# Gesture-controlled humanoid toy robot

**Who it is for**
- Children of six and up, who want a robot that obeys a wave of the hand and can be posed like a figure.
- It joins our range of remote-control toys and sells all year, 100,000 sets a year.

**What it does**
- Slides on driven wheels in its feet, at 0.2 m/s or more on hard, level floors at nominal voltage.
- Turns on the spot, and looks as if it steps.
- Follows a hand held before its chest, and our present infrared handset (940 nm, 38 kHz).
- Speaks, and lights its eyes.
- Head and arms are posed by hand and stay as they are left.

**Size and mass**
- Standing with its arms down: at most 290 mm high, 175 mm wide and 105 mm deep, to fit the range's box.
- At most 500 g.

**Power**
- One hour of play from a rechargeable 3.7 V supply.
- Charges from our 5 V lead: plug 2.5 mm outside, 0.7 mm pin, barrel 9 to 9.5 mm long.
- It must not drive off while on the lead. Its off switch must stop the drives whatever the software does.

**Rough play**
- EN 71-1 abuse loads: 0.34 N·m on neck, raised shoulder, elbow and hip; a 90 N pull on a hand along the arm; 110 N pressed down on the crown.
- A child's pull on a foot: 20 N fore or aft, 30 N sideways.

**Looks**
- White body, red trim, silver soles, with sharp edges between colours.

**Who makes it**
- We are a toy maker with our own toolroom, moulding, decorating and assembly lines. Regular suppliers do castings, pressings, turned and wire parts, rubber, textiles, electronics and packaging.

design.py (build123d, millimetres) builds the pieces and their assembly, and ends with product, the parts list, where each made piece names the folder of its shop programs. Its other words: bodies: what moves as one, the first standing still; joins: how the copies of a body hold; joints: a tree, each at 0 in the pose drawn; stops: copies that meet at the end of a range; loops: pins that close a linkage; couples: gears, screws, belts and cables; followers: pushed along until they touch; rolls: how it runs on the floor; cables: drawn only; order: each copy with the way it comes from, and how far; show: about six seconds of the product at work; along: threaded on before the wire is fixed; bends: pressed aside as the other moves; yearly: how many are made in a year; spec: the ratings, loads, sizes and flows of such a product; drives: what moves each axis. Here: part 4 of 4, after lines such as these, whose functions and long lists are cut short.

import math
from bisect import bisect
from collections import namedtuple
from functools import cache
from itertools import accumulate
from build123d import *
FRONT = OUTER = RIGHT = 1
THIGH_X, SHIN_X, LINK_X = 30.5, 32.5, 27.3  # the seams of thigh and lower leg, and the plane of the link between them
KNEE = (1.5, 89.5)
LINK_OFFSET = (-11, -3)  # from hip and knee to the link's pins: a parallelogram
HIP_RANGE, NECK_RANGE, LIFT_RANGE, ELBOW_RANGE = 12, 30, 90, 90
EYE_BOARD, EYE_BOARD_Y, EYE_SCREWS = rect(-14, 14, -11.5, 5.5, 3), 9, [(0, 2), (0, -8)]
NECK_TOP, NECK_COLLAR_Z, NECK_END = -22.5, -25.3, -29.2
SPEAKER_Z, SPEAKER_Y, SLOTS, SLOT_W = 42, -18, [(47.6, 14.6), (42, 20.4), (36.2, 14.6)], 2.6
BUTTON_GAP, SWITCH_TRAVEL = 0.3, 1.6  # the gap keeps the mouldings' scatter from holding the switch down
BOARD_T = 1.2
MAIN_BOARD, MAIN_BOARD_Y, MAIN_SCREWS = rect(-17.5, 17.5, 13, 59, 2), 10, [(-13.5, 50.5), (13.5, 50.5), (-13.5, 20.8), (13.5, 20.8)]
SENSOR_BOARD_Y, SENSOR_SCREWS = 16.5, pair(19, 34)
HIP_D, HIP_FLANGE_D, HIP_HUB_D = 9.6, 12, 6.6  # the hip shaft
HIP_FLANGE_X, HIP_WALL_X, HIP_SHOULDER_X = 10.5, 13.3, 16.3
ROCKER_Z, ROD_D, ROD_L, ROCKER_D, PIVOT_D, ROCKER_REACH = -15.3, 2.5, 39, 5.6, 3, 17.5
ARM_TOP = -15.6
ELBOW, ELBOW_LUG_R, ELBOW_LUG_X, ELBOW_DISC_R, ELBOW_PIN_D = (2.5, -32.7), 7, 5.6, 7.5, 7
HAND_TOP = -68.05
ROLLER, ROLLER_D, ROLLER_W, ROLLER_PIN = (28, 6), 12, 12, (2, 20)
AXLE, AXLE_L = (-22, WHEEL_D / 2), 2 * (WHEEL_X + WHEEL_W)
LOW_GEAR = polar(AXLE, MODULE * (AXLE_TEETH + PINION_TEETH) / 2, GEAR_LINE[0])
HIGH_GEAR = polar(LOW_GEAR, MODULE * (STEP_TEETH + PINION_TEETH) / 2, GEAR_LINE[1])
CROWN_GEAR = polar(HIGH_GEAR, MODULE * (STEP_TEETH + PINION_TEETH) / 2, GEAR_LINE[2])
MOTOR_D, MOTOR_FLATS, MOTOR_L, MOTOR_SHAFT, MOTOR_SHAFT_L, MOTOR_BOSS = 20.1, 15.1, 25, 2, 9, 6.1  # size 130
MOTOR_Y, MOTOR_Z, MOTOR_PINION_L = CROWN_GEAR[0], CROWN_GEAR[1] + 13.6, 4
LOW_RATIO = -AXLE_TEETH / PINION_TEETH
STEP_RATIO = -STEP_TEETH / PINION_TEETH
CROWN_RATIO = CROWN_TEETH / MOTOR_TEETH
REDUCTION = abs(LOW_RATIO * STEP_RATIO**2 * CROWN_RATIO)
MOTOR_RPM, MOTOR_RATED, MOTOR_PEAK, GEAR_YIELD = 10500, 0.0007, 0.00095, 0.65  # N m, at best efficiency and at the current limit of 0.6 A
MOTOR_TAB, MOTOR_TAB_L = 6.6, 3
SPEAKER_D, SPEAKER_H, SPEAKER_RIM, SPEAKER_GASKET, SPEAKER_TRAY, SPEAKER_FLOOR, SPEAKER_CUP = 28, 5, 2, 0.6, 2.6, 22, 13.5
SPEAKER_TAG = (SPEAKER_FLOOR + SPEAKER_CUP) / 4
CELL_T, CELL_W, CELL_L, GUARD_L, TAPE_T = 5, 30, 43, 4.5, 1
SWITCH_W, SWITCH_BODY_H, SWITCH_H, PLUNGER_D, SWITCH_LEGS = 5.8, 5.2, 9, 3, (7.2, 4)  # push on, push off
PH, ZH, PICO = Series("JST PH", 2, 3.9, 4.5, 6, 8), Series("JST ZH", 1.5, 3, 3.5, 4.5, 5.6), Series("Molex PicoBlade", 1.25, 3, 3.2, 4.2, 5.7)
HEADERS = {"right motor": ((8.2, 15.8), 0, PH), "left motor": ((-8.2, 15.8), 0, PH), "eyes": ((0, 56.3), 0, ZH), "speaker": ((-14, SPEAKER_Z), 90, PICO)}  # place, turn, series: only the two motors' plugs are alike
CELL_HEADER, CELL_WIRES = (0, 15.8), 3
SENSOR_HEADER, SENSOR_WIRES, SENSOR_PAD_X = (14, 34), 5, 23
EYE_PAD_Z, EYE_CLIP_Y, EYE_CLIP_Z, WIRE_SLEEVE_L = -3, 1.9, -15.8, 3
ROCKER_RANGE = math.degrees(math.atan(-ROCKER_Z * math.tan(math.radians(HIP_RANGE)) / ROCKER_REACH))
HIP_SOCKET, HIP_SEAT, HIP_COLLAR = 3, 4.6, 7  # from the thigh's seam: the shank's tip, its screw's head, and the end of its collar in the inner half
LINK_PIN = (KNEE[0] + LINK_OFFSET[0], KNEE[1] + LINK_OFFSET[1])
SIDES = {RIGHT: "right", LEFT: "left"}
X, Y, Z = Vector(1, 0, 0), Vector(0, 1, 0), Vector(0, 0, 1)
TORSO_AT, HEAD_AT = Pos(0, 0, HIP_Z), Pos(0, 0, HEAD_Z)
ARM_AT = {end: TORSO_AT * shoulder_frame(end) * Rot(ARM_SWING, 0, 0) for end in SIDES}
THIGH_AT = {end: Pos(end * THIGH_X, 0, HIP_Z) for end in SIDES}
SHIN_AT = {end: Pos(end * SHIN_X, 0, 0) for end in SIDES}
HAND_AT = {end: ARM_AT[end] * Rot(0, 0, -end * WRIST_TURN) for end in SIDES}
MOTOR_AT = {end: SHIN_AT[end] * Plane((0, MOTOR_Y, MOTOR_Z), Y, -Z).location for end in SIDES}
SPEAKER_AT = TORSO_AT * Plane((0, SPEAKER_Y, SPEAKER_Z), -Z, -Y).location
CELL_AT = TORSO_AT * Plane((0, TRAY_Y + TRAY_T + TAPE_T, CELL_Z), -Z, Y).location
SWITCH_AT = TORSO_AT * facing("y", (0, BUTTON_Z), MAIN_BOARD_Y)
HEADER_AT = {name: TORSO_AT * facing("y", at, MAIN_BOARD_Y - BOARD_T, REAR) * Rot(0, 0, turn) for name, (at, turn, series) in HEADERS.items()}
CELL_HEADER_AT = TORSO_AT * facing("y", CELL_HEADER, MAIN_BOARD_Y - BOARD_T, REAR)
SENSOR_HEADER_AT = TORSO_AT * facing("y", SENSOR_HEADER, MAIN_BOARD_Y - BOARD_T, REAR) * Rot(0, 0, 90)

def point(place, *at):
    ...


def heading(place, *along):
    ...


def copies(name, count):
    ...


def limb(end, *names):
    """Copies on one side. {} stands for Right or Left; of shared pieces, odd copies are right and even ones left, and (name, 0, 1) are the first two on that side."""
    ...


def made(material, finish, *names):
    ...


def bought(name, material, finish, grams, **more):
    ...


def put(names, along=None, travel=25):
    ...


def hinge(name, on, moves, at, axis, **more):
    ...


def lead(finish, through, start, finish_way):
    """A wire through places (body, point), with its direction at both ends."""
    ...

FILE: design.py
def pin(place, number, pins=2, series=PH):
    """Where a wire leaves its plug."""
    return point(place, series.pitch * (number - (pins - 1) / 2), 0, series.plug)


WHITE, RED, NATURAL = "#f6f5f3 plastic", "#c8101e plastic", "#eeeadf plastic"
MOTOR_NAME, CELL_NAME = "small brushed DC motor 130, 3.7 V, 13000 rpm, knurled shaft", "lithium polymer pouch cell 503040, 3.7 V, 600 mAh, protected, with 10k NTC thermistor, three leads"
SPEAKER_NAME, SWITCH_NAME = "small loudspeaker 28 x 5, 8 ohm, 0.5 W, with foam gasket", "self-locking push switch 5.8 x 5.8 x 9, surface mount, 0.1 A, 2 N"
pieces = {
    **made("ABS", WHITE, "Torso front", "Torso rear", "Head front", "Head rear", "Pelvis front", "Pelvis rear", "Cell tray", "Hand",
           "{} upper arm inner", "{} upper arm outer", "{} thumb", "{} thigh inner",
           "{} thigh outer", "{} calf inner", "{} calf outer"),
    **made("PC", WHITE, "{} cap front", "{} cap rear", "{} forearm inner", "{} forearm outer"),
    **made("PC", RED, "Crown front", "Crown rear"),
    **made("ABS", RED, "Ear cap", "Chest band", "Wrist ring inner", "Wrist ring outer", "{} shoulder insert front",
           "{} shoulder insert rear", "{} thigh insert", "{} calf insert"),
    **made("ABS", "silver paint", "{} sole inner", "{} sole outer"),
    **made("ABS", "black plastic", "Power button", "Sensor shroud"),
    **made("foam", "black foam", "Sensor seal"),
    **made("acetal (POM)", NATURAL, "Shoulder drum", "Detent wheel", "Hip shaft", "Rocker", "Leg link", "Toe roller", "Motor pinion", "Crown gear", "Step gear", "Axle gear", "Wheel",
           "Gearbox case", "Gearbox cover"),
    **made("cold-heading steel C10C", "zinc steel", "Axle"),
    **made("bolt steel 23MnB4", "zinc steel", "Rocker rod", "Upper link pin"),
    **made("rubber", "black rubber", "Tyre"),
    **made("FR4", "green", "Main board", "Eye board"),
    **made("FR4", "black", "Sensor board"),
    "Detent strip": {"folder": "detent_strip", "material": "acetal (POM)", "finish": NATURAL, "flexible": True},
    "Eye lens": {"folder": "lens", "material": "PC", "finish": "#2a2e36 plastic"},  # smoked
    "Sensor window": {"folder": "lens", "material": "PC", "finish": "#1c1418 plastic"},  # passes infrared
    **{f"{name} screw": {"bought": "TAPPING 2.3x8"} for name in ("Torso", "Head", "Shoulder", "Upper arm", "Elbow", "Wrist", "Hand", "Pelvis", "Hip", "Thigh",
                                                                 "Calf", "Sole", "Gearbox")},
    **{f"{name} screw": {"bought": "TAPPING 2.3x6"} for name in ("Main board", "Sensor board", "Eye board", "Tray")},
    **{f"{name} friction ring": {"bought": "ORING 7x1.5"} for name in ("Shoulder", "Elbow")},
    **{f"{name} friction ring": {"bought": "ORING 7x1"} for name in ("Twist", "Wrist")},
    "Neck friction ring": {"bought": "ORING 11x1"},
    "Gear pin": {"bought": "ISO2338 1.5x18"},
    "Roller pin": {"bought": "ISO2338 2x20"},
    "Lower link pin": {"bought": "ISO2338 3x18"},
    "Hip pin": bought("hardened dowel pin 4 m6 x 50, steel", "hardened steel", "steel", 4.9),
    "Wire sleeve": bought("heat-shrink sleeve 4.8, adhesive-lined, cut to 3", "polyolefin", "black plastic", 0.02),
    "Motor": bought(MOTOR_NAME, "steel", "zinc steel", 16.6),
    "Motor shaft": bought(MOTOR_NAME, "steel", "steel", 0.27),
    "Motor capacitor": bought("axial ceramic capacitor 100 nF 50 V", "ceramic", "yellow plastic", 0.1),
    "Cell": bought(CELL_NAME, "foil pouch, lithium polymer", "silver foil", 12),
    "Cell protection board": bought(CELL_NAME, "circuit board under polyimide tape", "yellow tape", 0.75),
    "Foam tape": bought("double-sided foam tape 30 x 20 x 1", "foam", "grey foam", 0.1),
    "Speaker basket": bought(SPEAKER_NAME, "zinc steel", "zinc steel", 5.2),
    "Speaker cone": bought(SPEAKER_NAME, "paper or polyester film", "black", 0.16, flexible=True),
    "Speaker gasket": bought(SPEAKER_NAME, "foam", "black foam", 0.02),
    "Speaker terminals": bought(SPEAKER_NAME, "epoxy board with solder pads", "green", 0.03),
    "Switch": bought(SWITCH_NAME, "pa6", "black plastic", 0.25),
    "Switch plunger": bought(SWITCH_NAME, "pom", "grey plastic", 0.06),
    "Charging socket": bought("upright DC socket for a 2.5 x 0.7 plug, 5 V 1 A", "brass, pa6", "black plastic", 0.6),
    "Header": bought("JST PH header, 2 pins, 2 A", "pa6, tinned brass", "white plastic", 0.12),
    "Plug": bought("JST PH plug, 2 pins, 2 A", "pa6, tinned bronze", "white plastic", 0.12),
    "Eye header": bought("JST ZH header, 2 pins, 1 A", "pa6, tinned brass", "white plastic", 0.06),
    "Eye plug": bought("JST ZH plug, 2 pins, 1 A", "pa6, tinned bronze", "white plastic", 0.06),
    "Speaker header": bought("Molex PicoBlade header, 2 pins, 1 A", "pa6, tinned brass", "white plastic", 0.05),
    "Speaker plug": bought("Molex PicoBlade plug, 2 pins, 1 A", "pa6, tinned bronze", "white plastic", 0.05),
    "Cell header": bought("JST PH header, 3 pins, 2 A", "pa6, tinned brass", "white plastic", 0.17),
    "Cell plug": bought("JST PH plug, 3 pins, 2 A", "pa6, tinned bronze", "white plastic", 0.17),
    "Sensor header": bought("JST PH header, 5 pins, 2 A", "pa6, tinned brass", "white plastic", 0.28),
    "Sensor plug": bought("JST PH plug, 5 pins, 2 A", "pa6, tinned bronze", "white plastic", 0.28),
}

SPEAKER = ["Speaker basket-1", "Speaker cone-1", "Speaker gasket-1", "Speaker terminals-1"]
HEADER_COPIES, PLUG_COPIES = ([*copies(kind.title(), 2), *(f"{name} {kind}-1" for name in ("Eye", "Speaker", "Sensor", "Cell"))] for kind in ("header", "plug"))
bodies = {
    "torso": ["Torso front-1"],
    "head": ["Head front-1", "Head rear-1", "Crown front-1", "Crown rear-1", "Eye board-1", "Wire sleeve-1", "Neck friction ring-1",
             *(copy for name in ("Head screw", "Ear cap", "Eye lens", "Eye board screw") for copy in copies(name, 2))],
    "button": ["Power button-1"],
    "plunger": ["Switch plunger-1"],
    "rocker": ["Rocker-1", "Rocker rod-1"],
}
joins = [
    ["Chest band-1", "Torso front-1", "glue"], ["Crown front-1", "Head front-1", "glue"], ["Crown rear-1", "Head rear-1", "glue"],
    ["Sensor shroud-1", "Torso front-1", "glue"], ["Sensor seal-1", "Sensor shroud-1", "glue"], ["Upper link pin-1", "Pelvis rear-1", "press"],
    *([copy, "Sensor shroud-1", "glue"] for copy in copies("Sensor window", 3)), *([copy, "Head front-1", "glue"] for copy in copies("Eye lens", 2)),
    *([copy, "Main board-1", "solder"] for copy in ["Switch-1", "Charging socket-1", *HEADER_COPIES]),
    *([a, b, "press"] for a, b in zip(PLUG_COPIES, HEADER_COPIES)),  # each plug holds by its friction lock, and pulls out by hand
    ["Foam tape-1", "Cell tray-1", "glue"], ["Cell-1", "Foam tape-1", "glue"], ["Rocker rod-1", "Rocker-1", "press"],
]
joints = [
    hinge("neck", "torso", "head", point(HEAD_AT, 0, 0, NECK_TOP), [0, 0, 1], range=[-NECK_RANGE, NECK_RANGE], holds_by=["Neck friction ring-1", "Torso front-1"]),
    hinge("rocker", "torso", "rocker", point(TORSO_AT, 0, 0, ROCKER_Z), [0, 0, 1], range=[-ROCKER_RANGE, ROCKER_RANGE]),
    {"name": "button", "type": "slide", "on": "torso", "moves": "button", "at": point(SWITCH_AT, 0, 0, SWITCH_H), "axis": [0, -1, 0], "range": [0, BUTTON_GAP + SWITCH_TRAVEL]},
    {"name": "plunger", "type": "slide", "on": "torso", "moves": "plunger", "at": point(SWITCH_AT, 0, 0, SWITCH_H), "axis": [0, -1, 0], "range": [0, SWITCH_TRAVEL]},
]
stops = [{"joint": "neck", "at": at, "between": ["Head rear-1", "Torso rear-1"]} for at in (-NECK_RANGE, NECK_RANGE)]
couples = [  # the rocker's rod lies in a slot of each thigh: one leg goes back as the other goes forward; the ratio is taken as steady
    {"follows": "rocker", "drive": "right hip", "ratio": ROCKER_RANGE / HIP_RANGE, "between": ["Rocker rod-1", "Right thigh inner-1"]},
    {"follows": "left hip", "drive": "rocker", "ratio": -HIP_RANGE / ROCKER_RANGE, "between": ["Left thigh inner-1", "Rocker rod-1"]},
]
loops, drives, limb_order = [], [], []

for end, side in SIDES.items():
    own = lambda *names: limb(end, *names)
    arm, shin, inward, palm_in = ARM_AT[end], SHIN_AT[end], [-end, 0, 0], heading(HAND_AT[end], -end, 0, 0)
    arm_in, arm_out, arm_back, arm_front = heading(arm, -end, 0, 0), heading(arm, end, 0, 0), heading(arm, 0, -1, 0), heading(arm, 0, 1, 0)
    bodies |= {
        f"{side} shoulder": own("{} cap front", "{} cap rear", "{} shoulder insert front", "{} shoulder insert rear", "Shoulder screw", "Shoulder friction ring", "Detent wheel"),
        f"{side} drum": own("Shoulder drum", "Twist friction ring"),
        f"{side} upper arm": own("{} upper arm inner", "{} upper arm outer", "Upper arm screw"),
        f"{side} forearm": own("{} forearm inner", "{} forearm outer", "Wrist ring inner", "Wrist ring outer", "Elbow screw", "Wrist screw", "Elbow friction ring"),
        f"{side} hand": own("Hand", "{} thumb", "Hand screw", "Wrist friction ring"),
        f"{side} thigh": own("{} thigh inner", "{} thigh outer", "{} thigh insert", "Thigh screw", "Hip shaft", "Hip screw"),
        f"{side} link": own("Leg link"),
        f"{side} lower leg": own("{} calf inner", "{} calf outer", "{} calf insert", "{} sole inner", "{} sole outer", ("Calf screw", 0, 1, 2), ("Sole screw", 0, 1), "Roller pin", "Lower link pin",
                                 "Gearbox case", "Gearbox cover", ("Gearbox screw", 0, 1), ("Gear pin", 0, 1, 2), "Motor", "Motor capacitor"),
        f"{side} roller": own("Toe roller"),
        f"{side} wheels": own("Axle", "Axle gear", ("Wheel", 0, 1), ("Tyre", 0, 1)),
        f"{side} low gear": own(("Step gear", 0)),
        f"{side} high gear": own(("Step gear", 1)),
        f"{side} crown gear": own("Crown gear"),
        f"{side} rotor": own("Motor shaft", "Motor pinion"),
    }
    joins += [[*own(a, b), how] for a, b, how in (
        ("{} shoulder insert front", "{} cap front", "glue"), ("{} shoulder insert rear", "{} cap rear", "glue"), ("Wrist ring inner", "{} forearm inner", "glue"),
        ("Wrist ring outer", "{} forearm outer", "glue"),
        ("{} thigh insert", "{} thigh outer", "glue"), ("{} calf insert", "{} calf outer", "glue"),
        ("Detent wheel", "{} cap front", "press"),  # a light push fit: the square keys it, and the torso's rib keeps it on
        ("Motor pinion", "Motor shaft", "press"), ("Motor capacitor", "Motor", "solder"), ("Axle gear", "Axle", "press"),
        (("Wheel", 0), "Axle", "press"), (("Wheel", 1), "Axle", "press"), (("Tyre", 0), ("Wheel", 0), "press"), (("Tyre", 1), ("Wheel", 1), "press"))]
    joints += [
        hinge(f"{side} swing", "torso", f"{side} shoulder", point(arm, 0, 0, 0), heading(arm, 1, 0, 0), holds_by=own("Detent strip", "Detent wheel"),
              after={f"{side} lift": 20}),  # lifted, the arm passes the head
        hinge(f"{side} lift", f"{side} shoulder", f"{side} drum", point(arm, 0, 0, 0), heading(arm, 0, -end, 0), range=[0, LIFT_RANGE],
              holds_by=own("Shoulder friction ring", "Shoulder drum")),
        hinge(f"{side} twist", f"{side} drum", f"{side} upper arm", point(arm, 0, 0, ARM_TOP), heading(arm, 0, 0, -end), holds_by=own("Twist friction ring", "{} upper arm outer"),
              after={f"{side} lift": 20}),  # lifted, the arm passes the chest
        hinge(f"{side} elbow", f"{side} upper arm", f"{side} forearm", point(arm, 0, *ELBOW), heading(arm, 1, 0, 0), range=[0, ELBOW_RANGE],
              holds_by=own("Elbow friction ring", "{} upper arm outer")),
        hinge(f"{side} wrist", f"{side} forearm", f"{side} hand", point(arm, 0, 0, HAND_TOP), heading(arm, 0, 0, 1), holds_by=own("Wrist friction ring", "{} forearm outer")),
        hinge(f"{side} hip", "torso", f"{side} thigh", point(THIGH_AT[end], 0, 0, 0), [1, 0, 0], range=[-HIP_RANGE, HIP_RANGE], holds_by="load"),  # it swings freely, led by the driven feet
        hinge(f"{side} link", "torso", f"{side} link", point(TORSO_AT, end * LINK_X, *LINK_OFFSET), [1, 0, 0], range=[-HIP_RANGE, HIP_RANGE]),
        hinge(f"{side} knee", f"{side} thigh", f"{side} lower leg", point(shin, 0, *KNEE), [1, 0, 0], range=[-HIP_RANGE, HIP_RANGE]),
        *(hinge(f"{side} {name}", f"{side} lower leg", f"{side} {name}", point(shin, 0, *at), [1, 0, 0])
          for name, at in (("roller", ROLLER), ("wheels", AXLE), ("low gear", LOW_GEAR), ("high gear", HIGH_GEAR), ("crown gear", CROWN_GEAR))),
        hinge(f"{side} rotor", f"{side} lower leg", f"{side} rotor", point(MOTOR_AT[end], 0, 0, 0), [0, 0, 1]),
    ]
    stops += [{"joint": f"{side} {name}", "at": at, "between": copies_met} for name, at, copies_met in (
        ("hip", HIP_RANGE, [*own("Hip shaft"), "Pelvis front-1"]), ("hip", -HIP_RANGE, [*own("Hip shaft"), "Pelvis rear-1"]),
        ("lift", 0, own("Shoulder drum", "{} cap front")), ("lift", LIFT_RANGE, own("Shoulder drum", "{} cap front")),
        ("elbow", 0, own("{} forearm outer", "{} upper arm outer")), ("elbow", ELBOW_RANGE, own("{} forearm outer", "{} upper arm outer")))]
    loops.append({"between": [f"{side} link", f"{side} lower leg"], "at": [end * LINK_X, *LINK_PIN], "axis": [1, 0, 0]})
    couples += [{"follows": f"{side} {follower}", "drive": f"{side} {driver}", "ratio": ratio, "between": own(*gears)} for follower, driver, ratio, gears in (
        ("low gear", "wheels", LOW_RATIO, (("Step gear", 0), "Axle gear")), ("high gear", "low gear", STEP_RATIO, (("Step gear", 1), ("Step gear", 0))),
        ("crown gear", "high gear", STEP_RATIO, ("Crown gear", ("Step gear", 1))), ("rotor", "crown gear", CROWN_RATIO, ("Motor pinion", "Crown gear")))]
    drives.append({"joint": f"{side} wheels", "by": own("Motor", "Motor shaft"), "rated": round(MOTOR_RATED * REDUCTION * GEAR_YIELD, 3),
                   "peak": round(MOTOR_PEAK * REDUCTION * GEAR_YIELD, 3), "speed": round(6 * MOTOR_RPM / REDUCTION)})
    limb_order += [
        {"group": f"{side} motor", "steps": [put(own("Motor", "Motor shaft")), put(own("Motor pinion"), -Z, 12), put(own("Motor capacitor"), Z, 6)]},
        {"group": f"{side} axle", "steps": [put(own("Axle")), put(own("Axle gear"), X)]},
        {"group": f"{side} gearbox", "steps": [
            put(own("Gearbox case")), put(own(("Gear pin", 0, 1, 2)), -X), put([f"@{side} axle"], -X, 30), put(own(("Step gear", 0)), -X), put(own(("Step gear", 1)), -X),
            put([f"@{side} motor"], -X), put(own("Crown gear"), -X), put(own("Gearbox cover"), -X), put(own(("Gearbox screw", 0, 1)), -X),
            put(own(("Wheel", 0)), X), put(own(("Tyre", 0)), X), put(own(("Wheel", 1)), -X), put(own(("Tyre", 1)), -X)]},
        {"group": f"{side} leg", "steps": [
            put(own("{} calf outer")), put(own("{} calf insert"), X * end), put([f"@{side} gearbox"], inward, 45), put(own("{} thigh outer"), inward, 30),
            put(own("{} thigh insert"), X * end),
            put(own("Lower link pin"), inward), put(own("Leg link"), inward),
            put(own("{} thigh inner"), inward), put(own("Thigh screw"), inward, 30),  # the motor's plug goes out through the hole for the hip's shank
            put(own("{} calf inner"), inward, 30), put(own(("Calf screw", 0, 1, 2)), inward, 30),
            put(own("{} sole outer"), X * end, 30), put(own("Roller pin"), inward, 45), put(own("Toe roller"), inward, 35), put(own("{} sole inner"), inward, 30),
            put(own(("Sole screw", 0, 1)), inward, 30)]},
        {"group": f"{side} hand", "steps": [put(own("Hand")), put(own("{} thumb"), palm_in), put(own("Hand screw"), palm_in),
                                            put(own("Wrist friction ring"), heading(arm, 0, 0, 1), 8)]},  # stretched over the flange
        {"group": f"{side} drum", "steps": [put(own("Shoulder drum")), put(own("Twist friction ring"), heading(arm, 0, 0, -1), 8)]},  # likewise
        {"group": f"{side} upper arm", "steps": [put(own("{} upper arm outer")), put([f"@{side} drum"], arm_in), put(own("{} upper arm inner"), arm_in), put(own("Upper arm screw"), arm_in)]},
        {"group": f"{side} cap", "steps": [put(own("{} cap front")), put(own("Shoulder friction ring"), arm_back)]},
        {"group": f"{side} arm", "steps": [
            put(own("{} forearm outer")), put(own("Elbow friction ring"), arm_in), put([f"@{side} upper arm"], arm_in), put([f"@{side} hand"], arm_in),
            put(own("{} forearm inner"), arm_in), put(own("Elbow screw", "Wrist screw"), arm_in),
            put(own("Wrist ring inner"), arm_in), put(own("Wrist ring outer"), arm_out), put([f"@{side} cap"], arm_front), put(own("{} cap rear"), arm_back),
            put(own("Shoulder screw"), arm_back),
            put(own("{} shoulder insert front"), arm_front), put(own("{} shoulder insert rear"), arm_back), put(own("Detent wheel"), arm_in, 12)]},
    ]

# Supply: the cell (3.0 to 4.2 V, 0.6 A running, 1.5 A fuse) feeds, through a power transistor, the motor bridge, the speaker's amplifier and a regulator,
# which makes 3.3 V (40 mA) for controller, speech memory and sensors. The chest button's self-locking switch works that transistor's gate, so it cuts the
# drives whatever the controller does; a plug in the charging socket holds bridge and amplifier asleep. The socket's 5 V goes through a diode to the charger
# (0.3 A; it bears 30 V, shuts off over 6.6 V, and has a timer), which reads the cell's thermistor on the cell's third wire. The eyes (12 mA) hang on the
# fused cell: the controller lights them in play, and the charger until the cell is full. Each motor has one half of the DRV8847 (1 A, limited to 0.6 A)
# and a ready-made lead of two wires through knee and hip. The eyes have two wires up the neck, and the sensor board five. Those of the cell and of the
# speaker lie in loops, so that they can be plugged with the back held open.
COLOURS = ("red pvc", "black pvc", "yellow pvc", "blue pvc", "white pvc")
CELL_LOOP = [(4, -8.3, 12), (9, -11.5, 11.5), (14, -11.6, 11.5), (16.5, -10.6, 11.7), (17.5, -8.3, 12.4), (16.5, -5.9, 13.1), (14, -4.8, 13.6), (6.5, -4.2, 13.8), (3, -3, 15.3)]
THERMISTOR_LOOP = [(-3.5, -8.3, 11), *((-x, y, z - 1) for x, y, z in CELL_LOOP[1:-1]), (-2, -3.3, 14.3)]  # under the red wire
SPEAKER_LOOP = [(-15.5, -13.5), (-20, -9.5), (-25, -5.5), (-27, 1.5), (-26, 4), (-23.7, 5), (-21.3, 4), (-20.3, 1), (-19.3, -2.3), (-17, -3.3), (-14.8, -2.2)]
cables = []

for k, apart in enumerate((-1, 1)):
    in_torso = lambda *places: [("torso", point(TORSO_AT, *at)) for at in places]
    plug_at = lambda name: ("torso", pin(HEADER_AT[name], k, 2, HEADERS[name][2]))
    cables += [
        lead(COLOURS[k], [("torso", point(CELL_AT, CELL_L / 2, -1.5 * apart, CELL_T / 2)), *in_torso(*((apart * x, y, z) for x, y, z in CELL_LOOP)),
                          ("torso", pin(CELL_HEADER_AT, 2 * k, CELL_WIRES))], -Z, Y),
        lead(COLOURS[k], [("torso", point(SPEAKER_AT, -1.35 * apart, -SPEAKER_TAG - 1, -SPEAKER_TRAY - 1.6)),
                          *in_torso(*((x, y, SPEAKER_Z + apart) for x, y in SPEAKER_LOOP)), plug_at("speaker")], -X, Y),
        lead(COLOURS[k], [("head", point(HEAD_AT, 1.5 * apart, EYE_BOARD_Y - BOARD_T, EYE_PAD_Z)), ("head", point(HEAD_AT, apart, 3, -6)),
                          *(("head", point(HEAD_AT, apart, EYE_CLIP_Y, EYE_CLIP_Z + rise)) for rise in (WIRE_SLEEVE_L + 2, 1, -1)),
                          ("head", point(HEAD_AT, apart, -1.8, NECK_END + 1.5)), *in_torso((apart, -1.9, 58)), plug_at("eyes")], -Y, Y),
    ]
    for end, side in SIDES.items():
        in_thigh = lambda *places: [(f"{side} thigh", point(THIGH_AT[end], end * x, y, z)) for x, y, z in places]
        groove, level = HIP_HUB_D / 2 + 0.75, 0.55 * apart
        cables.append(lead(COLOURS[k], [
            plug_at(f"{side} motor"), *in_torso((end * 7.5 + apart, -2.6, 11.5), (end * 6 + apart, 1.8, 6.5)),
            *in_thigh((HIP_FLANGE_X - THIGH_X - 2.8, groove + 0.2, level + 0.9), (HIP_FLANGE_X - THIGH_X + 1, groove, level), (-HIP_COLLAR - 1, groove, level),
                      (-4.2 + level, groove + 0.5, level - 1.6), (-2.4 + level, 5.6, -7), (-2 + level, 6, -21), (level, 10, -50), (level, 10, -61)),
            (f"{side} lower leg", point(SHIN_AT[end], end * (level - 1), 8.5, 78)), *([(f"{side} lower leg", point(SHIN_AT[end], 0, MOTOR_Y - 2, 75))] if k else []),
            (f"{side} lower leg", point(MOTOR_AT[end], -MOTOR_TAB * apart, 0, -MOTOR_L - MOTOR_TAB_L))], -Y, -Z))
cables.append(lead(COLOURS[4], [("torso", at) for at in (point(CELL_AT, CELL_L / 2, 0, CELL_T / 2), *(point(TORSO_AT, *at) for at in THERMISTOR_LOOP),
                                                         pin(CELL_HEADER_AT, 1, CELL_WIRES))], -Z, Y))
for k in range(SENSOR_WIRES):
    x, y, z = pin(SENSOR_HEADER_AT, k, SENSOR_WIRES)
    cables.append(lead(COLOURS[k], [("torso", at) for at in ((x, y, z), (x + 1, y - 2.5, z), (x + 3.5, y - 3.5, z), (x + 6, y - 2.5, z), (x + 7.5, y + 0.5, z),
                                                             (SENSOR_PAD_X, MAIN_BOARD_Y, z), (SENSOR_PAD_X, SENSOR_BOARD_Y - BOARD_T, z))], -Y, Y))

order = [
    *limb_order,
    {"group": "rocker", "steps": [put(["Rocker-1"]), put(["Rocker rod-1"], -X, 30)]},
    {"group": "hips", "steps": [put(["Hip pin-1"]), put(["Hip shaft-1"], X), put(["Hip shaft-2"], -X)]},  # the pelvis screw then pinches the pin in its cradle
    {"group": "legs", "steps": [  # the legs go on while the pelvis is open: shank first, then link and rod; their leads are laid in the shafts' open grooves
        put(["Pelvis rear-1"]), put(["Upper link pin-1"], X, 65), put(["@rocker"], Y), put(["@hips"], Y), put(["@right leg"], X, 30), put(["Hip screw-1"], X),
        put(["@left leg"], -X, 30), put(["Hip screw-2"], -X), put(["Pelvis front-1"], Y, 35), put(["Pelvis screw-1"], Y)]},
    {"group": "head", "steps": [put(["Head front-1"]), put(["Crown front-1"], Y), put(copies("Eye lens", 2), -Y), put(["Eye board-1"], -Y), put(copies("Eye board screw", 2), -Y),
                                put(["Wire sleeve-1"], -Y), put(copies("Ear cap", 2), -Y), put(["Head rear-1"], -Y), put(copies("Head screw", 2), -Y), put(["Crown rear-1"], -Y),  # the sleeve comes in on the wires
                                put(["Neck friction ring-1"], -Z, 8)]},  # stretched over the flange
    {"group": "main board", "steps": [put(["Main board-1"]), put(["Switch-1", "Switch plunger-1", "Charging socket-1"], Y, 10), put(HEADER_COPIES, -Y, 10)]},
    {"group": "back", "steps": [put(["Torso rear-1"]), put(SPEAKER, Y), put(["Cell tray-1"], Y), put(copies("Tray screw", 2), Y), put(["Foam tape-1"], Y),
                                put(["Cell-1", "Cell protection board-1"], Y)]},
    {"group": "shroud", "steps": [put(["Sensor shroud-1"]), put(copies("Sensor window", 3), -Y), put(["Sensor seal-1"], -Y)]},
    put(["Torso front-1"]), put(["Chest band-1"], Y), put(["@shroud"], -Y, 35), put(["Power button-1"], -Y, 35), put(["Sensor board-1"], -Y),
    put(copies("Sensor board screw", 2), -Y), put(["@main board"], -Y, 30), put(copies("Main board screw", 4), -Y), put(copies("Detent strip", 2), -Y),
    put(["@legs"], -Y, 60), put(["@right arm"], -Y, 60), put(["@left arm"], -Y, 60),
    put(["@head"], -Y, 50), put(PLUG_COPIES, -Y, 15), put(["@back"], -Y, 35), put(copies("Torso screw", 5), -Y, 30),
]

product = {
    "name": "Gesture-controlled humanoid toy robot",
    "yearly": 100000,
    "pieces": pieces,
    "bodies": bodies,
    "joins": joins,
    "joints": joints,
    "stops": stops,
    "loops": loops,
    "couples": couples,
    "followers": [{"joint": "plunger", "between": ["Switch plunger-1", "Power button-1"], "toward": -1}],
    "bends": [limb(end, "Detent strip", "Detent wheel") for end in SIDES],
    "drives": drives,
    "rolls": {"along": [0, 1, 0], "wheels": [[f"{side} {name}", *limb(end, copy)] for end, side in SIDES.items() for name, copy in (("wheels", "Tyre"), ("roller", "Toe roller"))]},
    "cables": cables,
    "order": order,
    "show": [  # only the feet are driven, and the legs follow them; arms and head are set by hand
        {"light": True, "move": {"right hip": HIP_RANGE, "roll": 25, "right swing": -20, "left swing": 30, "right elbow": 30, "left elbow": 50}, "seconds": 1},
        {"move": {"right hip": -HIP_RANGE, "roll": 75, "right swing": 30, "left swing": -20, "right elbow": 50, "left elbow": 30}, "seconds": 1.2},
        {"move": {"right hip": 0, "roll": 130, "right swing": 100, "right lift": 60, "right elbow": 85, "left swing": 45, "left lift": 40, "neck": -25}, "seconds": 1.5},
        {"move": {"right wrist": 120, "left wrist": -120, "right lift": 25, "right twist": -30, "left swing": 0, "left lift": 70, "left twist": 90, "left elbow": 85, "neck": 25}, "seconds": 1.2},
        {"move": {"roll": 0, "neck": 0, **{f"{side} {name}": 0 for side in SIDES.values() for name in ("swing", "lift", "twist", "elbow", "wrist")}}, "seconds": 1.5},
    ],
    "spec": {"size": [150, 92, 260], "grams": 425, "volts": 3.7, "run_hours": 1,
             "loads": [*({"joint": name, "newton_metres": 0.34} for name in ("neck", "right lift", "right elbow", "right hip")),  # the abuse tests of EN 71-1
                       {"on": "Hand-1", "newtons": 90, "way": heading(ARM_AT[RIGHT], 0, 0, -1)}, {"on": "Crown front-1", "newtons": 110, "way": [0, 0, -1], "at": [0, 0, 260]},
                       {"on": "Right sole outer-1", "newtons": 20, "way": [0, 1, 0]}, {"on": "Right sole outer-1", "newtons": 30, "way": [1, 0, 0]}]},  # a child's pull on a foot
}
